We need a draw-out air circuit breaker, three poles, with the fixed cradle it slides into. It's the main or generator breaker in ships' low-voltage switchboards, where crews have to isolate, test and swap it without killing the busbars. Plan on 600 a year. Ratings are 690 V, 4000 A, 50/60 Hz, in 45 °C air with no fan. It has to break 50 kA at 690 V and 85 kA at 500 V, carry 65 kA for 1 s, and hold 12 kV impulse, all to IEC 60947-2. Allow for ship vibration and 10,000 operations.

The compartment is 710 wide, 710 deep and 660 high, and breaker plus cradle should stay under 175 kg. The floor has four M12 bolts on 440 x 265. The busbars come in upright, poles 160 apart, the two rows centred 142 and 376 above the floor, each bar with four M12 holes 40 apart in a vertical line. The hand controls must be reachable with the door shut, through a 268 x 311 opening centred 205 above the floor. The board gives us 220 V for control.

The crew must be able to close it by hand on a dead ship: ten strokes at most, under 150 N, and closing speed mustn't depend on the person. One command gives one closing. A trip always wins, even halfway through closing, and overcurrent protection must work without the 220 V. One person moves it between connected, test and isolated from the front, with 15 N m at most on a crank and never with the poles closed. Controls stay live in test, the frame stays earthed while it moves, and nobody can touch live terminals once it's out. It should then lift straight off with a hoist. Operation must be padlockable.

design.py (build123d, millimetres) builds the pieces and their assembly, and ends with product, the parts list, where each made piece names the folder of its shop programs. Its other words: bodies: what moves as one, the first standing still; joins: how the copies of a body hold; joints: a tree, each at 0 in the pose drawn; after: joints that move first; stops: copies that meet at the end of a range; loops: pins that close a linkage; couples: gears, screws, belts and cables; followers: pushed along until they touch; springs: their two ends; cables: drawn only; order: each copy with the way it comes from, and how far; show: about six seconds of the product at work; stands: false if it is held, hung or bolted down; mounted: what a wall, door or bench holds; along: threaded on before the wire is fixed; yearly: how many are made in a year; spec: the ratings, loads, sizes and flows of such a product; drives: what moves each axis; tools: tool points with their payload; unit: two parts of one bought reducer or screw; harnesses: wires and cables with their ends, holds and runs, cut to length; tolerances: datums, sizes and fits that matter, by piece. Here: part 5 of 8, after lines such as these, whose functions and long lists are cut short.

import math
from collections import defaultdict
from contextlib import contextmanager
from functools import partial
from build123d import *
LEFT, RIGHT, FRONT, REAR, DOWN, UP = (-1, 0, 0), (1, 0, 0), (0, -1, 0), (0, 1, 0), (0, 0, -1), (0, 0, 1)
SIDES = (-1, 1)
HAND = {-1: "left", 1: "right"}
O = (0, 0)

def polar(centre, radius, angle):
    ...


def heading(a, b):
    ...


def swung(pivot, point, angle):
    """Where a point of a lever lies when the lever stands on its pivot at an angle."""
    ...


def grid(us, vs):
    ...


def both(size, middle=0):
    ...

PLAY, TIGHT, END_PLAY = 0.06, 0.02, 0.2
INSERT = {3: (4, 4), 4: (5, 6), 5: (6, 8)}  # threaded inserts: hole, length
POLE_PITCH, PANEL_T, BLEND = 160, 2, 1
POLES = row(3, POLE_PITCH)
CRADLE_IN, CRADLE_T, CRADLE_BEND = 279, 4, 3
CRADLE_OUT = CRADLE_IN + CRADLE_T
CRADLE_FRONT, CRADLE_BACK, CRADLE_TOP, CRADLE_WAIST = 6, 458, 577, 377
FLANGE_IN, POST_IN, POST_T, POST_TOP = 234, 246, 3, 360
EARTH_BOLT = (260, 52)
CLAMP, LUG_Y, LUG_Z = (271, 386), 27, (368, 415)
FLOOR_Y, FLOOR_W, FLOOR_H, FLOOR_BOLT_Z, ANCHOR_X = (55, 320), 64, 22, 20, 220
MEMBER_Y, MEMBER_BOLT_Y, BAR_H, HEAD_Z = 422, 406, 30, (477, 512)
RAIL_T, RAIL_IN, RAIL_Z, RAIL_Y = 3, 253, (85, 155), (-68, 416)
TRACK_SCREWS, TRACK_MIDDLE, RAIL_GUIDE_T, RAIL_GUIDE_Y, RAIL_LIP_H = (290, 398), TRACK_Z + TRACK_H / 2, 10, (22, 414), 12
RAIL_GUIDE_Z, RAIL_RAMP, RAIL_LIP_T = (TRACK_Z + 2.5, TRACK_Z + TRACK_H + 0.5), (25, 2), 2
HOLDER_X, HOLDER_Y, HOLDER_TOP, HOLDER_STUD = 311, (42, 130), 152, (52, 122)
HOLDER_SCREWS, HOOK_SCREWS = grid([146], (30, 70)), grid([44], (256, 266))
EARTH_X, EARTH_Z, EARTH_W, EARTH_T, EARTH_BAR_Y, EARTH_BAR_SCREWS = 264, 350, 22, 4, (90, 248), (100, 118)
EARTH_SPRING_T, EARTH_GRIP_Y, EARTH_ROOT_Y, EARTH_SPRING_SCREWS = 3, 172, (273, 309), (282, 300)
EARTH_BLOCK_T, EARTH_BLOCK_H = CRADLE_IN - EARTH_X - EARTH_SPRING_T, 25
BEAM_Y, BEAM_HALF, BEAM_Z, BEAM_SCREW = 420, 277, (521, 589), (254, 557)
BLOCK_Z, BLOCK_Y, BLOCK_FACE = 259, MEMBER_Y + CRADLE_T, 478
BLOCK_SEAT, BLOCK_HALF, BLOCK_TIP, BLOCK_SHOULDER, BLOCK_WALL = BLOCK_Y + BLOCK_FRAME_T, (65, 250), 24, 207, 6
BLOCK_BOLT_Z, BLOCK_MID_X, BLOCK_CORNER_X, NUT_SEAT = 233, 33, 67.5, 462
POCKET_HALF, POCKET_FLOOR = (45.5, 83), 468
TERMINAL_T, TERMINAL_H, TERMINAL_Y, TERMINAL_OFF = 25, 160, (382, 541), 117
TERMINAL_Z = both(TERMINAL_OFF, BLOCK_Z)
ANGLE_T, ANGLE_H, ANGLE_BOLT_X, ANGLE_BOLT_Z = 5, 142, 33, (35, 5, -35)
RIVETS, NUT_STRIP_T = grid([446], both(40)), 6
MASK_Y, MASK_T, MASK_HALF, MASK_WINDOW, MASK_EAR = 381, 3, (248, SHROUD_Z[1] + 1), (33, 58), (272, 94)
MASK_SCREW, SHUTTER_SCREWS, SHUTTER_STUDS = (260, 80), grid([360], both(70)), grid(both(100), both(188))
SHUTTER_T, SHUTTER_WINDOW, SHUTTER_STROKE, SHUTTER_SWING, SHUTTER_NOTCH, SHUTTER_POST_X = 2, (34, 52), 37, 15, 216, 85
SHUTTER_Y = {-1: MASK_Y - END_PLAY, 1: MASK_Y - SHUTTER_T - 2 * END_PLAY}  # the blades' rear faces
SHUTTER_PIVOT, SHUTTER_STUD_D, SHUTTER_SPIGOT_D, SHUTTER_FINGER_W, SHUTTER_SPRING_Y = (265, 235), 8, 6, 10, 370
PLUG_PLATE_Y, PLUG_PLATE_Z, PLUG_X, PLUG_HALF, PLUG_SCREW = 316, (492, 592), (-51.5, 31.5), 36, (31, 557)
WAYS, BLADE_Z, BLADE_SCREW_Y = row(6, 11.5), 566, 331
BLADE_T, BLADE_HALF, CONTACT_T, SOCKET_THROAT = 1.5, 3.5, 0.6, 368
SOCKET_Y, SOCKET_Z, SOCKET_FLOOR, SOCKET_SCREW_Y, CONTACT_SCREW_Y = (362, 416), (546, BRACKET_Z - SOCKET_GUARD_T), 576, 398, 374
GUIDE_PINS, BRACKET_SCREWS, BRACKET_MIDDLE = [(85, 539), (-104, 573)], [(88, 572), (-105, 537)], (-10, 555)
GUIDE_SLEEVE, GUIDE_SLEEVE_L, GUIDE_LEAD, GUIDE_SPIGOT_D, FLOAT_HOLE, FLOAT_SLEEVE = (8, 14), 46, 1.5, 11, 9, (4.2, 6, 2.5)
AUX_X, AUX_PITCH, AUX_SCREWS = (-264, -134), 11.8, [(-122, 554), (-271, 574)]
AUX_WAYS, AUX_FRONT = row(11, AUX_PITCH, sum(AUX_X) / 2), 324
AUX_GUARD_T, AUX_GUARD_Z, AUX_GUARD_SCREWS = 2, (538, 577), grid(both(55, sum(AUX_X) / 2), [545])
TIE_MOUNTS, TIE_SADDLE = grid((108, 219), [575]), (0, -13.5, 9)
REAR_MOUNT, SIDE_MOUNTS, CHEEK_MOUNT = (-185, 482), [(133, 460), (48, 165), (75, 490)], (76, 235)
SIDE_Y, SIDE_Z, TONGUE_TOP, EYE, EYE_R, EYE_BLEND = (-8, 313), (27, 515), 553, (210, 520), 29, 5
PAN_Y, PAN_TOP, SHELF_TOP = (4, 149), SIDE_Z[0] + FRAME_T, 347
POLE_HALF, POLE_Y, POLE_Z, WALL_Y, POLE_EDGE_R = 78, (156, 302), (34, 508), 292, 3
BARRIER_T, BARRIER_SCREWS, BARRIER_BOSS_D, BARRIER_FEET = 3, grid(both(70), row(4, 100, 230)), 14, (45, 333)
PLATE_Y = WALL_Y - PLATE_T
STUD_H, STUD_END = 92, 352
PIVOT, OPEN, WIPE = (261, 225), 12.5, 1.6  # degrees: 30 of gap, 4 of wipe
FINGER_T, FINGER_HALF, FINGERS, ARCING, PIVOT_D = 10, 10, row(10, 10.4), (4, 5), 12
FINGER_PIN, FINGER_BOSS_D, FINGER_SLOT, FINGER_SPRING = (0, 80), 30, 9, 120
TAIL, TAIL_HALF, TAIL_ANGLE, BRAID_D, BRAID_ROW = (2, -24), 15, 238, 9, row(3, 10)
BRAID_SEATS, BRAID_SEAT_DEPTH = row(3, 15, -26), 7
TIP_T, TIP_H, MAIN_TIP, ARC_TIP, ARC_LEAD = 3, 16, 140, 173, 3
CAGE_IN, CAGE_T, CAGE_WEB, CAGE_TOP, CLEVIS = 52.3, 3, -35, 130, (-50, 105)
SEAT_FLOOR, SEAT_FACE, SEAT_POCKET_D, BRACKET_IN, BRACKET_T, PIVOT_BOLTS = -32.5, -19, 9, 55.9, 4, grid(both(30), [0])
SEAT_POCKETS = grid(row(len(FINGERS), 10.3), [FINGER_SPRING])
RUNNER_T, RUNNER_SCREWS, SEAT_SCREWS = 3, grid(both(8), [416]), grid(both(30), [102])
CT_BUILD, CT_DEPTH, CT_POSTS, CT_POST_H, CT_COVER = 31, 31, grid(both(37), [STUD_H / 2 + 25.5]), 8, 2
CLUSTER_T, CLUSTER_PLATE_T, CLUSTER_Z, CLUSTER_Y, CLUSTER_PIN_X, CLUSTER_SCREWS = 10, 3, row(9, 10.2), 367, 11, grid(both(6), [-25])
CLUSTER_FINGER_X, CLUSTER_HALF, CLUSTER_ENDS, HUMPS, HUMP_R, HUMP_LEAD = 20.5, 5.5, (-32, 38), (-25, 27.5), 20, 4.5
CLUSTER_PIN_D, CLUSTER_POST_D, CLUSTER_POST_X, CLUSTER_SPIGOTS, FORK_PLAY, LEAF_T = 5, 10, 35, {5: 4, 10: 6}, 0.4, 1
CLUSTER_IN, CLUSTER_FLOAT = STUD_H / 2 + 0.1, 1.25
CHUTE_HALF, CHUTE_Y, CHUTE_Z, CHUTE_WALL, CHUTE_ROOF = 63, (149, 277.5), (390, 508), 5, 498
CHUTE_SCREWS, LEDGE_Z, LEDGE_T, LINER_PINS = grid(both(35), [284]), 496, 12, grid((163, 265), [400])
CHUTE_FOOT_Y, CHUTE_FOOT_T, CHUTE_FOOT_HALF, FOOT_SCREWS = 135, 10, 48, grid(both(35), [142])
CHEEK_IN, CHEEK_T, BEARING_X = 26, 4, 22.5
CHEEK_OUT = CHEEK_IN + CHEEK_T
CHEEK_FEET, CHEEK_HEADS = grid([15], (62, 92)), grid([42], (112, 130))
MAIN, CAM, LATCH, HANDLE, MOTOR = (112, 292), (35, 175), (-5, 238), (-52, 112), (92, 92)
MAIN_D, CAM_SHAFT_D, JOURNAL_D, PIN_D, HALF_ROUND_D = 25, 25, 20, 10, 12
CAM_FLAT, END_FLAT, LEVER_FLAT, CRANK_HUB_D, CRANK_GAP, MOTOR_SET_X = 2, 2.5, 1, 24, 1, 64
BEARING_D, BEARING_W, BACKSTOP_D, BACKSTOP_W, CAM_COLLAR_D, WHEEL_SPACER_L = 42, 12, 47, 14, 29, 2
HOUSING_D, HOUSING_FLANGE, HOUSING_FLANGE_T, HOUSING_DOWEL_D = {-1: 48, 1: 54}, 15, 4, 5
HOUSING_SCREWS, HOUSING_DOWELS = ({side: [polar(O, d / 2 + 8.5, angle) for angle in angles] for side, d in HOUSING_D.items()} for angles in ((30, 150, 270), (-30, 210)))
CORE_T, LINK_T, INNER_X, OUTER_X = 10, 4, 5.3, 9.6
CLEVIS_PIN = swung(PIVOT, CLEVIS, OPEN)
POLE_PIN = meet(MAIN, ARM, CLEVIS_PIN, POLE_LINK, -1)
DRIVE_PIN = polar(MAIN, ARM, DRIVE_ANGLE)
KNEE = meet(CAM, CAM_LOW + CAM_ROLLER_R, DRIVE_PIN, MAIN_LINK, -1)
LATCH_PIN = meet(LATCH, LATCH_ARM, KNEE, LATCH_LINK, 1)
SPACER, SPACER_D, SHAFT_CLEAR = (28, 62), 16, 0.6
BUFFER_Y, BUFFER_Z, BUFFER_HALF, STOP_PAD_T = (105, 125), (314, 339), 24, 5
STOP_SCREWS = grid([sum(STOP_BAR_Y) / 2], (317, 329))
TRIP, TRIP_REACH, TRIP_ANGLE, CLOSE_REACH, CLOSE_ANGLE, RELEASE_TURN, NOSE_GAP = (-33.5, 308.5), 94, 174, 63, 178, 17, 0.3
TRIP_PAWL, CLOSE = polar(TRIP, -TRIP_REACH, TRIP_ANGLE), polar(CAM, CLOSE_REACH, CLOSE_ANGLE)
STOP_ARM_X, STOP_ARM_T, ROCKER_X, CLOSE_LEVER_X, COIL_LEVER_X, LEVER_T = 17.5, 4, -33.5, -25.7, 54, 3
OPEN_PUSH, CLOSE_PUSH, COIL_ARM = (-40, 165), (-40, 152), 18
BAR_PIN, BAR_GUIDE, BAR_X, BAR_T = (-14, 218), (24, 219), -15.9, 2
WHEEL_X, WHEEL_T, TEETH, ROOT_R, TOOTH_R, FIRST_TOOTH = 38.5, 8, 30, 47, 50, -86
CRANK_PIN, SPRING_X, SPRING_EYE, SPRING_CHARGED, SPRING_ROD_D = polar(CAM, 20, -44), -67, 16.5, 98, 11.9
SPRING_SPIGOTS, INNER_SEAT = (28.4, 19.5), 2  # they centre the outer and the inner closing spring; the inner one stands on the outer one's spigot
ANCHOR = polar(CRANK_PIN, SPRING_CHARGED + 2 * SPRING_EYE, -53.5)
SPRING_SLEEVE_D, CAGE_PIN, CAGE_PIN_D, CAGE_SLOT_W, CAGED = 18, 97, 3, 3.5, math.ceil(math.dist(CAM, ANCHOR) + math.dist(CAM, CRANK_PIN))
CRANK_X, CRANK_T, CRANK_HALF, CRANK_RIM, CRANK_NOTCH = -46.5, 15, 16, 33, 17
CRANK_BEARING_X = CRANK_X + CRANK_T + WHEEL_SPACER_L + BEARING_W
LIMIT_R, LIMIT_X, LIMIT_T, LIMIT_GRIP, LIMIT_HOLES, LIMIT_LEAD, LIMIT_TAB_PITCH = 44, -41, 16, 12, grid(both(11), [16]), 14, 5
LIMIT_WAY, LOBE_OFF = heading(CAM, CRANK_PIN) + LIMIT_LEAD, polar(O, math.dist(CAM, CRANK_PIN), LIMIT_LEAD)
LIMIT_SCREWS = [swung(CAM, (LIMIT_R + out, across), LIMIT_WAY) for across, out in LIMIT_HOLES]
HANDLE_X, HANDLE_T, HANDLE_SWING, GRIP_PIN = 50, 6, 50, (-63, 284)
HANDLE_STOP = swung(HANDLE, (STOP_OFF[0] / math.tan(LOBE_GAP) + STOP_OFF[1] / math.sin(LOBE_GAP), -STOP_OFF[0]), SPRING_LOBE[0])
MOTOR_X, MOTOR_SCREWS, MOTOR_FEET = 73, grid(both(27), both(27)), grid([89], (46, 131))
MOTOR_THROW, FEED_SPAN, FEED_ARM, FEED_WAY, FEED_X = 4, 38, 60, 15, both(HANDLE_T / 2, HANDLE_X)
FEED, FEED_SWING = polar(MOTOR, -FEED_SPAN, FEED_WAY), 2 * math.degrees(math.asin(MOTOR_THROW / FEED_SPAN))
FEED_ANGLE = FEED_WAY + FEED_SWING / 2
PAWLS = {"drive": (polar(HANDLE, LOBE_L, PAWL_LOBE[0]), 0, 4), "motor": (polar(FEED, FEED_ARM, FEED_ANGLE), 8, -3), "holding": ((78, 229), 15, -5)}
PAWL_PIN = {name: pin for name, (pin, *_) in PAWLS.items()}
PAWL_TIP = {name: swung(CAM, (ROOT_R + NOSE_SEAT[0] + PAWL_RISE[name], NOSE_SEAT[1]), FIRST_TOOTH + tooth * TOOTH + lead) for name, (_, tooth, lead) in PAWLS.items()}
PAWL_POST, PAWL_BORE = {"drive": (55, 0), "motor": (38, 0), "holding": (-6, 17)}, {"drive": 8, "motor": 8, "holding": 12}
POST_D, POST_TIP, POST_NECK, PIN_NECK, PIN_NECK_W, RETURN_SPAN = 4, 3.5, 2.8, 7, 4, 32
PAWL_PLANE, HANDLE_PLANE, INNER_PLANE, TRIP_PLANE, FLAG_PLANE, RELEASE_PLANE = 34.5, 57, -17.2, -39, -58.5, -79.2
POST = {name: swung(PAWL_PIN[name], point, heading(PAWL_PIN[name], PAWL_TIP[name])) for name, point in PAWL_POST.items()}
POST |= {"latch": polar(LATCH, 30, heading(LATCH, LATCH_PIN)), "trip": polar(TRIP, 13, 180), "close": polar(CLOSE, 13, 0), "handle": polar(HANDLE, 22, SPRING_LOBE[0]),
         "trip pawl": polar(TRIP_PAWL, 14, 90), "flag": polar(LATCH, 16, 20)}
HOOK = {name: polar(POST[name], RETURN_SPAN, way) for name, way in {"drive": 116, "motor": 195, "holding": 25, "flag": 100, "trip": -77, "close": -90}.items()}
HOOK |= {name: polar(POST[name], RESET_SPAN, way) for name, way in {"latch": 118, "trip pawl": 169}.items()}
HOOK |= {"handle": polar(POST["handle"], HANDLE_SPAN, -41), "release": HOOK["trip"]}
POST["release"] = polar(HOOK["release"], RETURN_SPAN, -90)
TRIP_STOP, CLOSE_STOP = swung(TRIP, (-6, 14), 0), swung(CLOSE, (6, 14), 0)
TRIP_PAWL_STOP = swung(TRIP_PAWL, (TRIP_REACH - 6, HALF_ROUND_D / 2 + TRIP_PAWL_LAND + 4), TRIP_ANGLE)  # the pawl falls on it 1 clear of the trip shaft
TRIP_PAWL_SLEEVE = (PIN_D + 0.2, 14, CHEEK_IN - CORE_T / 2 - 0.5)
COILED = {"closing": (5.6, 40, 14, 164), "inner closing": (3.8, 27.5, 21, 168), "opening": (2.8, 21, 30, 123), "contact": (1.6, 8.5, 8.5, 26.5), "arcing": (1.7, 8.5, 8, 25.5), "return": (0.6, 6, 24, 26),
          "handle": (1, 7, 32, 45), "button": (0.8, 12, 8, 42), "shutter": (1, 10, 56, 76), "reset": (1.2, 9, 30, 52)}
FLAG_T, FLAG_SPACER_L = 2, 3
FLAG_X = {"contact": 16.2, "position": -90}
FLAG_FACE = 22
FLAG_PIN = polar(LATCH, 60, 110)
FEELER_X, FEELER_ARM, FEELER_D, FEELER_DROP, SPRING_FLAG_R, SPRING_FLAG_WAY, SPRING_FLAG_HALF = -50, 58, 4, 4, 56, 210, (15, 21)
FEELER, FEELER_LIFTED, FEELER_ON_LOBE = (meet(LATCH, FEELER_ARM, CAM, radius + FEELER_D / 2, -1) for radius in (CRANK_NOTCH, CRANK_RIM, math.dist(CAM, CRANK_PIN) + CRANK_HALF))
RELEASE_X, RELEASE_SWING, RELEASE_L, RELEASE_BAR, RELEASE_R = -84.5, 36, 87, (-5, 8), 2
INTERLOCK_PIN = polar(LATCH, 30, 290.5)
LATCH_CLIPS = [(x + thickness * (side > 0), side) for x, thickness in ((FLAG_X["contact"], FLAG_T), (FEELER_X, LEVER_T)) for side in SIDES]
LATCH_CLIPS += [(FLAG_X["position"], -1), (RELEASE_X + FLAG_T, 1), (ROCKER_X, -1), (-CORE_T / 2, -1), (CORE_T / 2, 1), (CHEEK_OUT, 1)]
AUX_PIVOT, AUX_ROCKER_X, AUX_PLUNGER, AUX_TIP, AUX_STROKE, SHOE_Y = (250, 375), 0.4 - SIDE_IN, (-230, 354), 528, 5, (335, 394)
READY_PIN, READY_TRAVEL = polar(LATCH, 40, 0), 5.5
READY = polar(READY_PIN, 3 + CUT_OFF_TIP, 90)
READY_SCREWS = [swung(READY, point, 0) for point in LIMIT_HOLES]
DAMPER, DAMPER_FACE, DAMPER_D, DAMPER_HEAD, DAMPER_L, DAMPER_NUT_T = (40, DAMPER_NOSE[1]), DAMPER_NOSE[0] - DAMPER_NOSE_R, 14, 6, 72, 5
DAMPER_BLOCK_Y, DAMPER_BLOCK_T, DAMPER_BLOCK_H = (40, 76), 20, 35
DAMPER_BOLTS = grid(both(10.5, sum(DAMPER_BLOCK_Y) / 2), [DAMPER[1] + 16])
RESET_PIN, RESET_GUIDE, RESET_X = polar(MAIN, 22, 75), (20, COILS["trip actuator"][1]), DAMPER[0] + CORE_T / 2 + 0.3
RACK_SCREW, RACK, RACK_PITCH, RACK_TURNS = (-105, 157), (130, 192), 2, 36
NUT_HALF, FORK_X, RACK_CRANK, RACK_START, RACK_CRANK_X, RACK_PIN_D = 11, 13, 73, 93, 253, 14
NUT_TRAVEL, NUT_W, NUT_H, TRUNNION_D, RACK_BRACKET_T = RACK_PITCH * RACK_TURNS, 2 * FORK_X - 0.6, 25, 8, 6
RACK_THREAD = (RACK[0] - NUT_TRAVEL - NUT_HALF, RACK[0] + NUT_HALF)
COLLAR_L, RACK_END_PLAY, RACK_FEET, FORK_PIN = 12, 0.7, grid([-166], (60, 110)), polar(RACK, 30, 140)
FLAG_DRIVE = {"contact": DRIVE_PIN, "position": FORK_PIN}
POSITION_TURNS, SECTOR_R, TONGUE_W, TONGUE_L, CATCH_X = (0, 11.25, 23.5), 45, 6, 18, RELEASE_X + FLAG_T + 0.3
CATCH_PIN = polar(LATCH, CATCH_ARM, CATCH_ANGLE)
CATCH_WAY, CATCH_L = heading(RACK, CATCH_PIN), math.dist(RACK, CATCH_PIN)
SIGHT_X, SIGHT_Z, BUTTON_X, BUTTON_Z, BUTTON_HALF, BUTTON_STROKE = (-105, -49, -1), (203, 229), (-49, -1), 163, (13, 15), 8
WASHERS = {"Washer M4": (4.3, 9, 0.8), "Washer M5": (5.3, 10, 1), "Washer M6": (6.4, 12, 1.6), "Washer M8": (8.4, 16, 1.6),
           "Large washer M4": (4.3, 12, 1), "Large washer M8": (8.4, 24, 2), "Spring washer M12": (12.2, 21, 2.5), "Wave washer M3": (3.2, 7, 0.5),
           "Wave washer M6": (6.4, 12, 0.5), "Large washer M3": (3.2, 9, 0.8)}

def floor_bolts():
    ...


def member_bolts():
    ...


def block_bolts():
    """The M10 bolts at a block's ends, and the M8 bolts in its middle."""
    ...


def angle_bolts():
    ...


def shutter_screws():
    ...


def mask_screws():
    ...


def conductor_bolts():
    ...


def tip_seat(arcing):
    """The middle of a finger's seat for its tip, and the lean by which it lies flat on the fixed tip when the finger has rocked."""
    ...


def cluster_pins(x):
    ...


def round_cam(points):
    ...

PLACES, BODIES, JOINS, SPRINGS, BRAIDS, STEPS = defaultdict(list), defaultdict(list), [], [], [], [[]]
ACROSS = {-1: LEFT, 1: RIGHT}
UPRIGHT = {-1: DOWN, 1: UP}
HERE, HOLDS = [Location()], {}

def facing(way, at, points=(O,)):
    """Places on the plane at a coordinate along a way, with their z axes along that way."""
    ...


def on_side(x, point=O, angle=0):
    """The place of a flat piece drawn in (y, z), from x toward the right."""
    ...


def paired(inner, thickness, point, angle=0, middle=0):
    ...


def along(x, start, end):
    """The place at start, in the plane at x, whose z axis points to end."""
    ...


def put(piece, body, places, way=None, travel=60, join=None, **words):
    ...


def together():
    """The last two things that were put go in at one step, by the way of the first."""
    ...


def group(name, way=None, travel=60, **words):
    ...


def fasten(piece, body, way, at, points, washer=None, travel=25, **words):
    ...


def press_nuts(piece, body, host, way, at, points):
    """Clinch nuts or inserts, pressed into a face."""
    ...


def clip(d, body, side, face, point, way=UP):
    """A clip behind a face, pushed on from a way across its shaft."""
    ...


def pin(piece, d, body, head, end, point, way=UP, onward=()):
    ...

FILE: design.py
def axle(piece, d, body, middle, half, point):
    put(piece, body, facing(RIGHT, middle, [point]), LEFT, 2 * half + 8)
    for side in SIDES:
        clip(d, body, side, middle + side * half, point)


def spring_post(length, body, host, side, plane, points):
    put(f"Spring post 4x{length}", body, facing(ACROSS[-side], plane + side * POST_TIP, points), ACROSS[side], 20, join=("press", host))


def tension_spring(kind, body, x, post, hook, way, neck_d=POST_NECK):
    beyond = (neck_d + COILED[kind][0]) / 2
    start, end = polar(hook, beyond, heading(post, hook)), polar(post, beyond, heading(hook, post))
    [name] = put(f"{kind.capitalize()} spring", "breaker", [along(x, start, end)[0] * Rot(0, 0, 90)], way, 15)
    SPRINGS.append({"copy": name, "from": ["breaker", [x, *start]], "to": [body, [x, *end]]})


def tie_mount(name, way, at, point, screw="Pan screw M4x6", washer=None, turn=0):
    place = facing(way, at, [point])[0] * Rot(0, 0, turn)
    [mount] = put("Tie mount", "breaker", [place], way, 20)
    fasten(screw, "breaker", way, at + 2 * sum(way), [point], washer)
    HOLDS[name] = {"tie": mount, "at": list((place * Pos(TIE_SADDLE)).position), "along": list(place.x_axis.direction)}


def fit_cradle():
    body = "cradle"
    put("Floor channel", body, [Pos(0, y, 0) for y in FLOOR_Y])
    for side in SIDES:
        with group(f"cradle side {HAND[side]}", ACROSS[side]):
            weld = ("weld", *put(f"Cradle side {HAND[side]}", body, HERE))
            put("Clamp nut", body, [Pos(side * CLAMP[0], LUG_Y + CRADLE_T, CLAMP[1]) * Rot(0, 180 * (side < 0), 0)], ACROSS[-side], join=weld)
            with group(f"rail {HAND[side]}", ACROSS[-side]):
                [rail] = put(f"Rail {HAND[side]}", body, HERE, join=weld)
                put("Rail guide", body, [paired(CRADLE_IN - RAIL_T - RAIL_GUIDE_T, RAIL_GUIDE_T, O)[side > 0]], ACROSS[-side], join=("weld", rail))
                put("Rail lip", body, [paired(RAIL_IN, RAIL_LIP_T, O)[side > 0]], ACROSS[-side], join=("weld", rail))
            put(f"Post {HAND[side]}", body, HERE, REAR, join=weld)
        if side < 0:
            put("Block bar", body, [Pos(0, 0, z) for _, z in member_bolts()[:2]], RIGHT)
            put("Head member", body, HERE, RIGHT)
        fasten("Bolt M8x12", body, ACROSS[side], side * CRADLE_OUT, [*floor_bolts(), *member_bolts()])
    earth = grid(both(EARTH_BOLT[0]), EARTH_BOLT[1:])
    fasten("Bolt M8x20", body, FRONT, CRADLE_BACK - CRADLE_T, earth)
    fasten("Nut M8", body, REAR, CRADLE_BACK + POST_T, earth, "Washer M8")
    with group("crank holder", RIGHT):
        put("Crank holder", body, HERE)
        put("Holder stud", body, facing(RIGHT, HOLDER_X, [HOLDER_STUD]), LEFT, 25, join=("press", "Crank holder-1"))
        put("Washer M6", body, facing(RIGHT, HOLDER_X + PANEL_T, [HOLDER_STUD]), RIGHT)
        put("Wing nut M6", body, on_side(HOLDER_X + PANEL_T + WASHERS["Washer M6"][2], HOLDER_STUD, 75), RIGHT)
    put("Crank hook", body, HERE, RIGHT)
    fasten("Pan screw M5x6", body, RIGHT, CRADLE_OUT + PANEL_T, [*HOLDER_SCREWS, *HOOK_SCREWS])


def fit_terminal_block(phase, x):
    body = "cradle"
    at = lambda points: [(x + u, BLOCK_Z + v) for u, v in points]
    put("Block frame", body, facing(REAR, BLOCK_Y, at([O])), path=[[0, 5, 0], [-x / 16, 5, 0], [0, 150, 0]])
    with group(f"terminal block {phase}", REAR, 150):
        put("Terminal block", body, [Pos(x, 0, BLOCK_Z)])
        for side in SIDES:
            place = Pos(x, 0, BLOCK_Z + side * TERMINAL_OFF) * Rot(0, 180 * (side < 0), 0)
            with group(f"terminal {phase}{(side + 3) // 2}", REAR, 110):
                put("Terminal", body, [place])
                put("Terminal angle right", body, [place], ACROSS[side])
                put("Terminal angle left", body, [place], ACROSS[-side])
                put("Rivet 8x35", body, [place * rivet for rivet in facing(RIGHT, TERMINAL_T / 2 + ANGLE_T, RIVETS)], ACROSS[side])
            put("Nut strip", body, [place * strip for strip in facing(FRONT, POCKET_FLOOR - BLOCK_WALL, grid(both(ANGLE_BOLT_X), [0]))], FRONT, 90)
        fasten("Sems bolt M8x20", body, REAR, POCKET_FLOOR + ANGLE_T, at(angle_bolts()))
    for size, points in zip(("M10", "M8"), block_bolts()):
        fasten(f"Block sleeve {size}", body, REAR, BLOCK_SEAT, at(points), travel=55)
        fasten(f"Nut {size}", body, REAR, NUT_SEAT, at(points))
        fasten(f"Bolt {size}x50", body, FRONT, MEMBER_Y, at(points), path=[[0, -55, 0], [0, 0, 8], [0, -400, 0]])


def fit_shutter():
    body, apex = "cradle", SHUTTER_POST_X + (POST_NECK + COILED["shutter"][0]) / 2
    at = lambda points: [(x, BLOCK_Z + z) for x, z in points]
    handed = lambda side, places: [Pos(0, 0, BLOCK_Z) * Rot(0, 180 * (side < 0), 0) * place for place in places]
    with group("safety shutter", FRONT, 480):
        [mask] = put("Shutter mask", body, facing(REAR, MASK_Y, at([O])))
        for side in SIDES:
            blade = f"shutter {HAND[side]}"
            with group(blade, FRONT):
                stake = ("stake", *put("Shutter blade", blade, handed(side, facing(FRONT, SHUTTER_Y[side]))))
                put("Shutter post", blade, handed(side, facing(FRONT, SHUTTER_Y[side], [(SHUTTER_POST_X, 0)])), FRONT, join=stake)
        put("Shutter stud", body, facing(FRONT, MASK_Y + MASK_T, at(SHUTTER_STUDS)), FRONT, join=("stake", mask))
        [spring] = put("Shutter spring", body, on_side(-apex, (SHUTTER_SPRING_Y, BLOCK_Z), 90), UP, 15)
        SPRINGS.append({"copy": spring, **{end: [f"shutter {HAND[side]}", [side * apex, SHUTTER_SPRING_Y, BLOCK_Z]] for end, side in zip(("from", "to"), SIDES)}})
        for side in SIDES:
            with group(f"shutter bracket {HAND[side]}", FRONT):
                stake = ("stake", *put("Shutter bracket", body, handed(side, HERE)))
                put("Shutter lever", f"shutter lever {HAND[side]}", handed(side, facing(UP, -LINK_T / 2, [SHUTTER_PIVOT])), UPRIGHT[side])
                put("Shutter stud", body, handed(side, facing(UP, -LINK_T / 2 - MASK_T, [SHUTTER_PIVOT])), UPRIGHT[side], join=stake)
        fasten("Pan screw M5x10", body, REAR, MASK_Y + MASK_T, at(mask_screws()), "Washer M5")
    for side in SIDES:
        fasten("Button screw M6x8", body, ACROSS[side], side * CRADLE_OUT, shutter_screws())


def fit_earth_jaws():
    body = "cradle"
    for side in SIDES:
        put("Earth block", body, [paired(CRADLE_IN - EARTH_BLOCK_T, EARTH_BLOCK_T, (0, EARTH_Z))[side > 0]], ACROSS[-side])
        for half in (side, -side):
            put("Earth spring", body, [Pos(side * EARTH_X, 0, EARTH_Z) * Rot(0, 180 * (half < 0), 0)], ACROSS[-side])
        fasten("Cap screw M6x25", body, ACROSS[-side], side * (EARTH_X - EARTH_SPRING_T), grid(EARTH_SPRING_SCREWS, [EARTH_Z]), "Washer M6", 30)


def fit_top_beam():
    body = "cradle"
    with group("top beam", UP, 80):
        press_nuts("Clinch nut M5", body, *put("Top beam", body, HERE), FRONT, BEAM_Y, grid(both(BEAM_SCREW[0]), BEAM_SCREW[1:]))
        with group("socket bracket", FRONT):
            stake = ("stake", *put("Socket bracket", body, HERE))
            put("Guide sleeve", body, facing(FRONT, BEAM_Y, GUIDE_PINS), FRONT, join=stake)
            put("Socket guard", body, HERE, FRONT)
            for side, x in zip(SIDES, PLUG_X):
                with group(f"control socket {HAND[side]}", DOWN):
                    [socket] = put("Control socket", body, [Pos(x, 0, 0)])
                    press_nuts("Insert M3x4", body, socket, UP, SOCKET_FLOOR, grid([x + way for way in WAYS], [CONTACT_SCREW_Y]))
                    press_nuts("Insert M4x6", body, socket, UP, SOCKET_Z[1], grid(both(PLUG_SCREW[0], x), [SOCKET_SCREW_Y]))
                    put("Socket contact", body, [Pos(x + way, 0, 0) for way in WAYS], FRONT, 25)
                    fasten("Pan screw M3x5", body, UP, SOCKET_FLOOR + CONTACT_T, grid([x + way for way in WAYS], [CONTACT_SCREW_Y]))
                fasten("Pan screw M4x10", body, UP, BEAM_Z[1], grid(both(PLUG_SCREW[0], x), [SOCKET_SCREW_Y]), "Washer M4")
        unit("Auxiliary switch", "Auxiliary switch plunger", "auxiliary switch", HERE, FRONT, body, [Pos(*AUX_PLUNGER, AUX_TIP)])
        fasten("Pan screw M4x8", body, REAR, BEAM_Y + PANEL_T, AUX_SCREWS)
        fasten("Pan screw M4x10", body, REAR, BEAM_Y + PANEL_T, BRACKET_SCREWS)
        fasten("Float sleeve", body, FRONT, BEAM_Y, BRACKET_SCREWS)
        fasten("Wave washer M6", body, FRONT, BEAM_Y - PANEL_T, BRACKET_SCREWS)
        fasten("Nut M4", body, FRONT, BEAM_Y - FLOAT_SLEEVE[2], BRACKET_SCREWS, "Large washer M4")
        fasten("Pan screw M4x8", body, REAR, BEAM_Y, [BRACKET_MIDDLE])
        put("Terminal guard", body, facing(FRONT, AUX_FRONT), FRONT)
        fasten("Pan screw M3x5", body, FRONT, AUX_FRONT - AUX_GUARD_T, AUX_GUARD_SCREWS)
    fasten("Pan screw M5x10", body, REAR, BLOCK_Y, grid(both(BEAM_SCREW[0]), BEAM_SCREW[1:]), travel=50)


def fit_mechanism_frame(side):
    frame = f"Mechanism frame {HAND[side]}"
    with group(frame.lower(), path=[[side * 54, 0, 0], [0, 0, 350]]):
        [host] = put(frame, "breaker", HERE)
        piece, bearing, face, flange = ("Bearing housing", "Backstop", BEARING_X, CHEEK_OUT) if side > 0 else ("Crank bearing housing", "Bearing", CRANK_BEARING_X, -CHEEK_IN)
        [seated] = put(piece, "breaker", facing(ACROSS[side], 0, [CAM]), RIGHT)
        fasten("Dowel 5x10", "breaker", RIGHT, flange - CHEEK_T, round_cam(HOUSING_DOWELS[side]), join=("press", host, seated))
        fasten("Button screw M6x8", "breaker", RIGHT, flange + HOUSING_FLANGE_T, round_cam(HOUSING_SCREWS[side]))
        seat = facing(ACROSS[side], face, [CAM])
        put(f"{bearing} outer ring", "breaker", seat, ACROSS[-side], 30, join=("press", seated))
        put(f"{bearing} inner ring", "cam shaft", seat, join=("press", "Cam shaft-1"))
        together()
        if side > 0:
            spring_post(12, "breaker", host, 1, PAWL_PLANE, [HOOK[name] for name in PAWLS])
            put("Pawl stud", "breaker", facing(RIGHT, CHEEK_IN, [PAWL_PIN["holding"]]), RIGHT, join=("stake", host))
            put("Feed stud", "breaker", facing(RIGHT, CHEEK_IN, [FEED]), RIGHT, join=("stake", host))
            put("Reset stud", "breaker", on_side(0, RESET_GUIDE), RIGHT, 20, join=("press", host))
            with group("opening damper", RIGHT):
                put("Damper block", "breaker", HERE)
                unit("Opening damper", "Opening damper plunger", "opening damper", facing(REAR, DAMPER_FACE, [DAMPER]), REAR, travel=70)
                fasten("Damper nut", "breaker", REAR, DAMPER_BLOCK_Y[1], [DAMPER])
            fasten("Bolt M8x12", "breaker", LEFT, CHEEK_IN, DAMPER_BOLTS)
        else:
            spring_post(16, "breaker", host, 1, INNER_PLANE, [HOOK["latch"], HOOK["trip pawl"], HOOK["close"], CLOSE_STOP])
            spring_post(36, "breaker", host, -1, FLAG_PLANE, [HOOK["flag"]])
            spring_post(16, "breaker", host, -1, TRIP_PLANE, [TRIP_STOP])
            put("Spring bar", "breaker", facing(RIGHT, 0, [HOOK["trip"]]), LEFT, 20, join=("press", host))
            tie_mount("frame", LEFT, -CHEEK_OUT, CHEEK_MOUNT, turn=-90)
            put("Interlock stud", "breaker", on_side(0, BAR_GUIDE), RIGHT, 20, join=("press", host))
            put("Interlock link", "interlock link", on_side(BAR_X, DRIVE_PIN, heading(DRIVE_PIN, BAR_GUIDE)), RIGHT, 40)
            clip(5, "breaker", 1, BAR_X + BAR_T, BAR_GUIDE)
    fasten("Button screw M6x8", "breaker", DOWN, SIDE_Z[0], [(side * x, y) for x, y in CHEEK_FEET])


def fit_flag(name, side, way=None, lift=()):
    """A flag, and its link on one side of it."""
    body, x = f"{name} flag", FLAG_X[name]
    link_x = x + side * (FLAG_T + 0.3)
    put("State flag", body, on_side(x, LATCH, FLAG_FACE), way)
    put(f"{name.capitalize()} flag link", f"{body} link", on_side(link_x, FLAG_DRIVE[name], heading(FLAG_DRIVE[name], FLAG_PIN)), path=[*lift, [0, *polar(O, 170, 140)]])
    pin("Flag pin", 5, body, link_x + FLAG_T * (side > 0), x + FLAG_T * (side < 0), FLAG_PIN)


def fit_mechanism():
    inner, outer = INNER_X + LINK_T, OUTER_X + LINK_T
    fit_mechanism_frame(-1)
    with group("cam shaft", RIGHT):
        press = ("press", *put("Cam shaft", "cam shaft", on_side(0, CAM)))
        put("Cam key", "cam shaft", on_side(-CORE_T / 2, CAM), UP, 20)
        put("Closing cam", "cam shaft", on_side(-CORE_T / 2, CAM), LEFT, join=press)
        put("Stop arm", "cam shaft", on_side(STOP_ARM_X, CAM), RIGHT, join=press)
    with group("toggle", (0, *polar(O, 1, -30)), 120):
        put("Cam roller", "main link", on_side(-CORE_T / 2, KNEE))
        for piece, x, end in (("Latch link", INNER_X, LATCH_PIN), ("Main link", OUTER_X, DRIVE_PIN)):
            for side, place in zip(SIDES, paired(x, LINK_T, KNEE, heading(KNEE, end))):
                put(piece, piece.lower(), [place], ACROSS[side], 20)
        pin("Knee pin", PIN_D, "main link", -outer, outer, KNEE)
    with group("trip latch", UP, 120):
        put("Trip latch", "trip latch", on_side(-CORE_T / 2, LATCH))
        spring_post(20, "trip latch", "Trip latch-1", -1, INNER_PLANE, [POST["latch"]])
    pin("Link pin", PIN_D, "trip latch", inner, -inner, LATCH_PIN)
    tension_spring("reset", "trip latch", INNER_PLANE, POST["latch"], HOOK["latch"], (0, *polar(O, 1, 200)))
    put("Latch shaft", "breaker", on_side(0, LATCH), RIGHT, 140)
    with group("contact flag", RIGHT, 70):
        fit_flag("contact", -1)
    with group("closing lever", FRONT):
        put("Closing lever", "closing shaft", on_side(CLOSE_LEVER_X, CLOSE))
        put("Dowel 6x40", "closing shaft", on_side(CLOSE_LEVER_X, CLOSE_PUSH), RIGHT, join=("weld", "Closing lever-1"))
        spring_post(12, "closing shaft", "Closing lever-1", 1, INNER_PLANE, [POST["close"]])
        put("Dowel 6x12", "closing shaft", on_side(CLOSE_LEVER_X, BAR_PIN), RIGHT, join=("weld", "Closing lever-1"))
    fit_mechanism_frame(1)
    for piece, point, side in (("Anchor shaft", ANCHOR, 1), ("Handle shaft", HANDLE, -1), ("Handle stop", HANDLE_STOP, -1)):
        put(piece, "breaker", facing(ACROSS[-side], side * CHEEK_OUT, [point]), ACROSS[-side], 120, join=("stake", f"Mechanism frame {HAND[side]}-1"))
    put("Closing shaft", "closing shaft", on_side(0, CLOSE), RIGHT, 100, join=("press", "Closing lever-1"))
    clip(HALF_ROUND_D, "closing shaft", -1, CHEEK_IN, CLOSE, FRONT)
    tension_spring("return", "closing shaft", INNER_PLANE, POST["close"], HOOK["close"], REAR)
    put("Trip shaft", "trip shaft", on_side(0, TRIP), path=[[100, 0, 0]])
    clip(HALF_ROUND_D, "trip shaft", 1, CHEEK_OUT, TRIP, FRONT)
    put("Dowel 6x32", "breaker", on_side(-CHEEK_OUT, TRIP_PAWL_STOP), LEFT, 40, join=("press", "Mechanism frame left-1"))
    with group("trip pawl", path=[[0, 2.6, 0], [0, 0, 100]]):
        put("Trip pawl", "trip pawl", on_side(-CORE_T / 2, TRIP_PAWL))
        spring_post(20, "trip pawl", "Trip pawl-1", -1, INNER_PLANE, [POST["trip pawl"]])
    put("Pawl sleeve", "breaker", paired(CORE_T / 2 + 0.25, TRIP_PAWL_SLEEVE[2], TRIP_PAWL), REAR, 30)
    axle("Trip pawl shaft", PIN_D, "breaker", 0, CHEEK_OUT, TRIP_PAWL)
    tension_spring("reset", "trip pawl", INNER_PLANE, POST["trip pawl"], HOOK["trip pawl"], UP)
    with group("main shaft", REAR, 90):
        weld = ("weld", *put("Main shaft", "main shaft", on_side(0, MAIN)))
        for x in POLES:
            for place in paired(INNER_X, LINK_T, MAIN, middle=x):
                put("Pole lever", "main shaft", [place], RIGHT, 440, join=weld)
            if x == 0:
                put("Damper lever", "main shaft", on_side(DAMPER[0] - CORE_T / 2, MAIN), RIGHT, 440, join=weld)
        put("Stop pad", "main shaft", facing(FRONT, BUFFER_Y[0]), UP, 40, join=("weld", "Pole lever-3", "Pole lever-4"))
    pin("Drive pin", PIN_D, "main shaft", BAR_X, FLAG_X["contact"] - 0.3, DRIVE_PIN, REAR, [[-60, 0, 0]])
    with group("open stop", REAR, 30):
        bond = ("glue", *put("Stop bar", "breaker", on_side(0)))
        put("Stop buffer", "breaker", on_side(-BUFFER_HALF), FRONT, join=bond)
    put("Frame spacer", "breaker", on_side(0, SPACER), FRONT, 40)
    for side in SIDES:
        fasten("Bolt M8x12", "breaker", ACROSS[side], side * CHEEK_OUT, [SPACER])
        fasten("Cap screw M6x12", "breaker", ACROSS[side], side * CHEEK_OUT, STOP_SCREWS)
    put("Reset link", "reset link", on_side(RESET_X), RIGHT, 30)
    clip(5, "breaker", 1, RESET_X + BAR_T, RESET_GUIDE)
    pin("Reset pin", 5, "main shaft", RESET_X + BAR_T, DAMPER[0] - CORE_T / 2, RESET_PIN, FRONT)
    put("Wheel spacer", "cam shaft", on_side(CRANK_X + CRANK_T, CAM), LEFT, 25)
    with group("spring crank", LEFT, 20):
        put("Spring crank", "cam shaft", on_side(CRANK_X, CAM), join=press)
        put("Crank pin", "cam shaft", facing(LEFT, CRANK_X + CRANK_T, [CRANK_PIN]), LEFT, join=("press", "Spring crank-1"))
    fasten("Set screw M4x8", "cam shaft", UP, CAM[1] + JOURNAL_D / 2 - END_FLAT + 8, [(CRANK_X + CRANK_T / 2, CAM[0])], travel=26)
    unit("Limit switch", "Limit switch plunger", "limit switch", along(LIMIT_X, polar(CAM, LIMIT_R, LIMIT_WAY), polar(CAM, 2 * LIMIT_R, LIMIT_WAY)), LEFT)
    fasten("Pan screw M3x16", "breaker", LEFT, -CHEEK_OUT - LIMIT_GRIP, LIMIT_SCREWS)


def fit_closing_spring():
    way = (0, *polar(O, 1, heading(CRANK_PIN, ANCHOR)))
    with group("closing spring", path=[[-40, 0, 0], [0, 0, 30], [0, 200, 0]]):
        put("Spring rod", "spring rod", along(SPRING_X, CRANK_PIN, ANCHOR))
        for piece, raised in (("Inner closing spring", INNER_SEAT), ("Closing spring", 0)):
            seats = [polar(CRANK_PIN, SPRING_EYE + length, heading(CRANK_PIN, ANCHOR)) for length in (raised, SPRING_CHARGED - raised)]
            [name] = put(piece, "breaker", along(SPRING_X, *seats), way, 100)
            SPRINGS.append({"copy": name, "from": ["spring rod", [SPRING_X, *seats[0]]], "to": ["spring sleeve", [SPRING_X, *seats[1]]]})
        put("Spring sleeve", "spring sleeve", along(SPRING_X, ANCHOR, CRANK_PIN), way, 100)
        put("Roll pin 3x18", "spring rod", on_side(SPRING_X - SPRING_SLEEVE_D / 2, polar(CRANK_PIN, CAGE_PIN, heading(CRANK_PIN, ANCHOR))), LEFT, 35, join=("press", "Spring rod-1"))
    clip(14, "breaker", -1, SPRING_X - 8, ANCHOR, (0, *polar(O, 1, 36)))
    clip(14, "cam shaft", -1, SPRING_X - 8, CRANK_PIN, (0, *polar(O, 1, 36)))

def fit_charging():
    spring_post(36, "breaker", "Mechanism frame right-1", 1, HANDLE_PLANE, [HOOK["handle"]])
    put("Wheel spacer", "cam shaft", on_side(BEARING_X + BACKSTOP_W, CAM), RIGHT)
    put("Wheel key", "cam shaft", on_side(WHEEL_X, CAM), RIGHT)
    put("Ratchet wheel", "cam shaft", on_side(WHEEL_X, CAM), RIGHT, join=("press", "Cam shaft-1"))
    fasten("Bolt M8x12", "cam shaft", RIGHT, WHEEL_X + WHEEL_T, [CAM], "Large washer M8")
    for name in PAWLS:
        with group(f"{name} pawl", RIGHT, 40):
            [host] = put(f"{name.capitalize()} pawl", f"{name} pawl", on_side(WHEEL_X, PAWL_PIN[name], heading(PAWL_PIN[name], PAWL_TIP[name])))
            spring_post(12, f"{name} pawl", host, -1, PAWL_PLANE, [POST[name]])
        tension_spring("return", f"{name} pawl", PAWL_PLANE, POST[name], HOOK[name], (0, *polar(O, 1, heading(POST[name], HOOK[name]) + (-90 if name == "holding" else 90))))
    clip(PAWL_BORE["holding"], "breaker", 1, WHEEL_X + WHEEL_T, PAWL_PIN["holding"], DOWN)
    with group("handle", RIGHT, 40):
        put("Handle arm", "handle", on_side(HANDLE_X - HANDLE_T / 2, HANDLE))
        spring_post(12, "handle", "Handle arm-1", 1, HANDLE_PLANE, [POST["handle"]])
    clip(12, "breaker", 1, HANDLE_X + HANDLE_T / 2, HANDLE)
    pin("Pawl pin", 8, "handle", HANDLE_X + HANDLE_T / 2, WHEEL_X, PAWL_PIN["drive"], DOWN)
    tension_spring("handle", "handle", HANDLE_PLANE, POST["handle"], HOOK["handle"], (0, *polar(O, 1, -131)))
    put("Feed lever", "feed lever", on_side(FEED_X[0], FEED, FEED_ANGLE), RIGHT, 30)
    clip(12, "breaker", 1, FEED_X[1], FEED)
    pin("Pawl pin", 8, "feed lever", FEED_X[1], WHEEL_X, PAWL_PIN["motor"], REAR)
    with group("charging motor", path=[[30, 0, 0], [0, 0, 30], [0, 200, 0]]):
        put("Motor bracket", "breaker", HERE)
        unit("Gear motor", "Gear motor shaft", "motor", on_side(MOTOR_X, MOTOR), RIGHT)
        fasten("Pan screw M5x12", "breaker", LEFT, MOTOR_X - 4, [swung(MOTOR, point, 0) for point in MOTOR_SCREWS])
        put("Motor crank", "motor", facing(LEFT, FEED_X[1], [MOTOR]), LEFT, join=("press", "Gear motor shaft-1"))
        fasten("Set screw M4x8", "motor", UP, MOTOR[1] + CRANK_HUB_D / 2, [(MOTOR_SET_X, MOTOR[0])], travel=12)
    fasten("Cap screw M6x10", "breaker", UP, PAN_TOP + BRACKET_T, MOTOR_FEET, path=[[0, 0, 14], [0, 3, 0], [0, 0, 25]])
    for name, centre, reach in (("Trip", TRIP, -COIL_ARM), ("Closing", CLOSE, COIL_ARM)):
        body = f"{name.lower()} shaft"
        with group(f"{name.lower()} coil lever", RIGHT, 20):
            [host] = put(f"{name} coil lever", body, on_side(COIL_LEVER_X, centre), join=("press", f"{name} shaft-1"))
            put("Dowel 6x40", body, on_side(COIL_LEVER_X, swung(centre, (0, reach), 0)), RIGHT, 20, join=("weld", host))
        fasten("Pan screw M4x8", body, RIGHT, COIL_LEVER_X + LEVER_T, [centre], "Large washer M4")


def unit(case, output, body, places, way, on="breaker", output_places=None, **words):
    """A bought unit: its case, and its moving part on a body, in one step."""
    put(case, on, places, way, **words)
    put(output, body, output_places or places)
    together()


def fit_racking():
    with group("racking shaft", path=[[0, 21, 0], [0, 0, 30], [0, 150, 0]]):
        put("Racking shaft", "racking shaft", on_side(0, RACK))
        for place in paired(FORK_X, LINK_T, RACK, middle=RACK_SCREW[0])[::-1]:
            put("Racking fork", "racking shaft", [place], LEFT, 200, join=("weld", "Racking shaft-1"))
        put("Racking bracket", "breaker", HERE, LEFT, 180)
    fasten("Cap screw M6x12", "breaker", UP, PAN_TOP + RACK_BRACKET_T, RACK_FEET, travel=40)
    put("Racking nut", "racking nut", [Pos(RACK_SCREW[0], RACK[0], RACK_SCREW[1])], DOWN, 60)
    put("Thrust collar", "racking screw", facing(REAR, RACK_THREAD[0] - COLLAR_L, [RACK_SCREW]), UP, 40)
    put("Racking screw", "racking screw", facing(REAR, 0, [RACK_SCREW]), FRONT, 250)
    put("Dowel 5x24", "racking screw", facing(UP, RACK_SCREW[1] - 12, [(RACK_SCREW[0], RACK_THREAD[0] - COLLAR_L / 2)]), UP, 30, join=("press", "Racking screw-1", "Thrust collar-1"))


def fit_levers_and_flags():
    with group("trip rocker", LEFT, 80):
        put("Trip rocker", "trip rocker", on_side(ROCKER_X, LATCH))
        put("Dowel 6x40", "trip rocker", facing(LEFT, ROCKER_X + LEVER_T, [OPEN_PUSH]), LEFT, join=("weld", "Trip rocker-1"))
        put("Dowel 6x55", "trip rocker", facing(LEFT, ROCKER_X + LEVER_T, [INTERLOCK_PIN]), LEFT, join=("weld", "Trip rocker-1"))
        put("Dowel 6x16", "trip rocker", facing(LEFT, ROCKER_X + LEVER_T, [READY_PIN]), LEFT, join=("weld", "Trip rocker-1"))
    unit("Ready switch", "Ready switch plunger", "ready switch", [Pos(LIMIT_X, *READY)], LEFT)
    fasten("Pan screw M3x16", "breaker", LEFT, -CHEEK_OUT - LIMIT_GRIP, READY_SCREWS)
    with group("trip lever", LEFT, 30):
        put("Trip lever", "trip shaft", on_side(ROCKER_X, TRIP), join=("press", "Trip shaft-1"))
        spring_post(12, "trip shaft", "Trip lever-1", -1, TRIP_PLANE, [POST["trip"]])
    fasten("Pan screw M4x8", "trip shaft", LEFT, ROCKER_X, [TRIP], "Large washer M4")
    tension_spring("return", "trip shaft", TRIP_PLANE, POST["trip"], HOOK["trip"], LEFT)
    with group("spring flag", LEFT, 65):
        [host] = put("Spring flag lever", "spring flag", on_side(FEELER_X, LATCH))
        face = along(SIGHT_X[1], *(polar(LATCH, SPRING_FLAG_R + out, SPRING_FLAG_WAY) for out in (0, FLAG_T)))
        put("Spring flag", "spring flag", face, (0, *polar(O, 1, SPRING_FLAG_WAY)), join=("weld", host))
        put("Dowel 4x12", "spring flag", on_side(FEELER_X, FEELER), RIGHT, 20, join=("weld", host))
        spring_post(16, "spring flag", host, -1, FLAG_PLANE, [POST["flag"]])
    tension_spring("return", "spring flag", FLAG_PLANE, POST["flag"], HOOK["flag"], REAR)
    fit_closing_spring()
    fit_racking()
    put("Catch bar", "catch bar", on_side(CATCH_X, RACK, CATCH_WAY), path=[[0, *polar(O, 25, CATCH_WAY)], [-3, 0, 0], [0, *polar(O, 45, CATCH_WAY)], [0, 0, 170]])
    with group("release lever", path=[[-12.4, 0, 0], [0, -100, 0]]):
        put("Release lever", "release lever", on_side(RELEASE_X, LATCH))
        spring_post(12, "release lever", "Release lever-1", 1, RELEASE_PLANE, [POST["release"]])
    tension_spring("return", "release lever", RELEASE_PLANE, POST["release"], HOOK["release"], FRONT)
    pin("Flag pin", 5, "release lever", RELEASE_X, CATCH_X + FLAG_T, CATCH_PIN)
    put("Flag spacer", "breaker", facing(LEFT, RELEASE_X - END_PLAY, [LATCH]), LEFT, 12)
    fit_flag("position", 1, LEFT, [[0, 0, 6]])
    for face, side in LATCH_CLIPS:
        clip(PIN_D, "breaker", side, face, LATCH, DOWN)
    pin("Fork pin", 5, "racking shaft", RACK_SCREW[0] + FORK_X, FLAG_X["position"] + 2 * FLAG_T + 0.3, FORK_PIN, onward=[[0, -20, 20], [0, 0, 150]])


def fit_cluster(name, x, z):
    body, centre = "breaker", Pos(x, CLUSTER_Y, z)
    with group(name, REAR):
        [lower] = put("Cluster plate", body, [centre * Pos(0, 0, -CLUSTER_IN - CLUSTER_PLATE_T)])
        pins = []
        for piece, out in (("Cluster pin", CLUSTER_PIN_X), ("Cluster post", CLUSTER_POST_X)):
            pins += put(piece, body, [centre * Pos(u, v, -CLUSTER_IN - CLUSTER_PLATE_T) for u, v in cluster_pins(out)], UP, 20, join=("stake", lower))
        for level in CLUSTER_Z:
            put("Cluster finger", body, [centre * Pos(side * CLUSTER_FINGER_X, 0, level - side * CLUSTER_T / 2) * Rot(0, 180 * (side < 0), 0) for side in SIDES], UP, 110)
        put("Cluster spring", body, [centre * Rot(0, turn, 0) for turn in (0, 180)], UP, 110)
        put("Cluster plate", body, [centre * Pos(0, 0, CLUSTER_IN)], UP, 20, join=("stake", *pins))
    for side in SIDES:
        fasten("Cap screw M5x8", body, UPRIGHT[side], z + side * STUD_H / 2, [(x + u, CLUSTER_Y + v) for u, v in CLUSTER_SCREWS], travel=14)


def braid(body, x, across, seat):
    """A round copper braid of 50 mm2, welded to a finger's tail and brazed into its seat in the lower plate."""
    way = TAIL_ANGLE + OPEN
    start, end = swung(swung(PIVOT, TAIL, OPEN), (0, across), way), (PLATE_Y + BRAID_SEAT_DEPTH / 2, TERMINAL_Z[0] + seat - BRAID_SEAT_DEPTH / 2)
    return {"d": BRAID_D, "finish": "copper", "through": [[body, [x, *start], [0, *polar(O, 1, way)]], ["breaker", [x, *end], [0, *polar(O, 1, -45)]]]}


def fit_moving_contact(phase, x):
    cage, lean = f"cage {phase}", Pos(x, *PIVOT) * Rot(OPEN, 0, 0)
    back, ahead = (0, *polar(O, 1, OPEN)), (0, *polar(O, 1, OPEN + 180))
    [host] = put("Contact cage", cage, [lean])
    put("Clevis ear", cage, paired(INNER_X, LINK_T, CLEVIS_PIN, OPEN, x), ahead, join=("weld", host))
    with group(f"spring seat {phase}", back):
        press = ("press", *put("Spring seat", cage, [lean]))
        put("Flanged insert M4", cage, [lean * place for place in facing(REAR, CAGE_WEB + INSERT[4][1], SEAT_SCREWS)], back, 20, join=press)
    put("Pan screw M4x10", cage, [lean * place for place in facing(FRONT, CAGE_WEB - CAGE_T, SEAT_SCREWS)], ahead)
    springs = [put("Arcing spring" if k in ARCING else "Contact spring", cage, [lean * place], back)[0] for k, place in enumerate(facing(REAR, SEAT_FLOOR, SEAT_POCKETS))]
    for k, (spring, offset) in enumerate(zip(springs, FINGERS)):
        arcing, middle = k in ARCING, x + offset
        body = f"{'arcing' if arcing else 'main'} fingers {phase}"
        with group(f"finger {phase}{k + 1}", back, 80):
            [name] = put("Arcing finger" if arcing else "Main finger", body, on_side(middle - FINGER_T / 2, PIVOT, OPEN))
            seat, tilt = tip_seat(arcing)
            tip = Pos(offset, *seat) * Rot(tilt, 0, 0) * facing(REAR, 0)[0]
            put("Moving arcing tip" if arcing else "Moving tip", body, [lean * tip], back, join=("solder", name))  # silver brazed
        ends = [[x + SEAT_POCKETS[k][0], *swung(PIVOT, (u, FINGER_SPRING), OPEN)] for u in (SEAT_FLOOR, -FINGER_HALF)]
        SPRINGS.append({"copy": spring, "from": [cage, ends[0]], "to": [body, ends[1]]})
        BRAIDS.extend(braid(body, middle, *ends) for ends in zip(BRAID_ROW, BRAID_SEATS))
    axle("Finger pin", PIVOT_D, cage, x, CAGE_IN + CAGE_T, swung(PIVOT, FINGER_PIN, OPEN))
    with group(f"pivot bracket {phase}", REAR):
        [bracket] = put("Pivot bracket", "breaker", [Pos(x, *PIVOT)])
        put("Weld nut M8", "breaker", facing(FRONT, WALL_Y - 4, [(x + u, PIVOT[1] + v) for u, v in PIVOT_BOLTS]), FRONT, join=("weld", bracket))
    axle("Pivot shaft", PIVOT_D, "breaker", x, BRACKET_IN + BRACKET_T, PIVOT)


def fit_pole(phase, x):
    body, here = "breaker", [Pos(x, 0, 0)]
    at = lambda points, z=0: [(x + u, z + v) for u, v in points]
    slope = heading(POLE_PIN, CLEVIS_PIN)
    put("Pole link", f"pole link {phase}", on_side(x - CORE_T / 2, POLE_PIN, slope), REAR)
    pin("Link pin", PIN_D, "main shaft", *both(INNER_X + LINK_T, x), POLE_PIN, REAR, [[0, 60, 0]])
    with group(f"pole {phase}", path=[[0, *polar(O, 60, slope)], [0, 100, 0]]):
        press_nuts("Flanged insert M5", body, *put("Pole base", body, here), DOWN, LEDGE_Z - LEDGE_T, at(CHUTE_SCREWS))
        for level, z in zip(("Upper", "Lower"), TERMINAL_Z[::-1]):
            with group(f"{level.lower()} conductor {phase}", FRONT, 210):
                braze = ("solder", *put(f"{level} plate", body, facing(FRONT, WALL_Y, [(x, z)])))  # silver brazed
                put("Pole stud", body, [Pos(x, CLUSTER_Y, z)], REAR, join=braze)
                if level == "Upper":
                    put("Fixed tip", body, facing(FRONT, PLATE_Y, at(grid(both(31.2), [MAIN_TIP]), PIVOT[1])), FRONT, join=braze)
                    put("Fixed arcing tip", body, facing(FRONT, PLATE_Y, at([(0, ARC_TIP)], PIVOT[1])), FRONT, join=braze)
                    put("Arc runner", body, here, FRONT)
                    fasten("Pan screw M4x10", body, FRONT, PLATE_Y - RUNNER_T, at(RUNNER_SCREWS))
        with group(f"moving contact {phase}", FRONT, 160):
            fit_moving_contact(phase, x)
        together()  # the braids join the fingers to the lower conductor
        fasten("Sems bolt M8x25", body, REAR, POLE_Y[1], [*at(conductor_bolts()), *at(PIVOT_BOLTS, PIVOT[1])], travel=30)
        with group(f"barrier {phase}", FRONT):
            press_nuts("Flanged insert M5", body, *put("Barrier", body, here), DOWN, CHUTE_Z[0] - LEDGE_T, at(FOOT_SCREWS))
        fasten("Barrier screw", body, FRONT, POLE_Y[0] - BARRIER_T, at(BARRIER_SCREWS))
        seat = [facing(REAR, POLE_Y[1], [(x, TERMINAL_Z[0])])[0] * Rot(0, 0, 180)]
        posts = [(x + u, TERMINAL_Z[0] - v) for u, v in CT_POSTS]
        with group(f"current transformer {phase}", REAR):
            [case] = put("Transformer case", body, seat)
            press_nuts("Insert M4x6", body, case, REAR, POLE_Y[1] + CT_POST_H, posts)
            fasten("Pan screw M4x6", body, REAR, POLE_Y[1] + CT_POST_H, posts)
            with group(f"wound core {phase}", FRONT):
                [core] = put("Transformer core", body, seat)
                put("Transformer winding", body, seat, join=("glue", core, case), in_place="wound")
            put("Transformer potting", body, seat, join=("glue", case), in_place="poured")
        for k, z in enumerate(TERMINAL_Z):
            fit_cluster(f"cluster {phase}{k + 1}", x, z)
    pin("Link pin", PIN_D, f"cage {phase}", *both(INNER_X + LINK_T, x), CLEVIS_PIN, (0, *polar(O, 1, 90 + OPEN)), [[0, -5, 0], [0, 0, 220]])
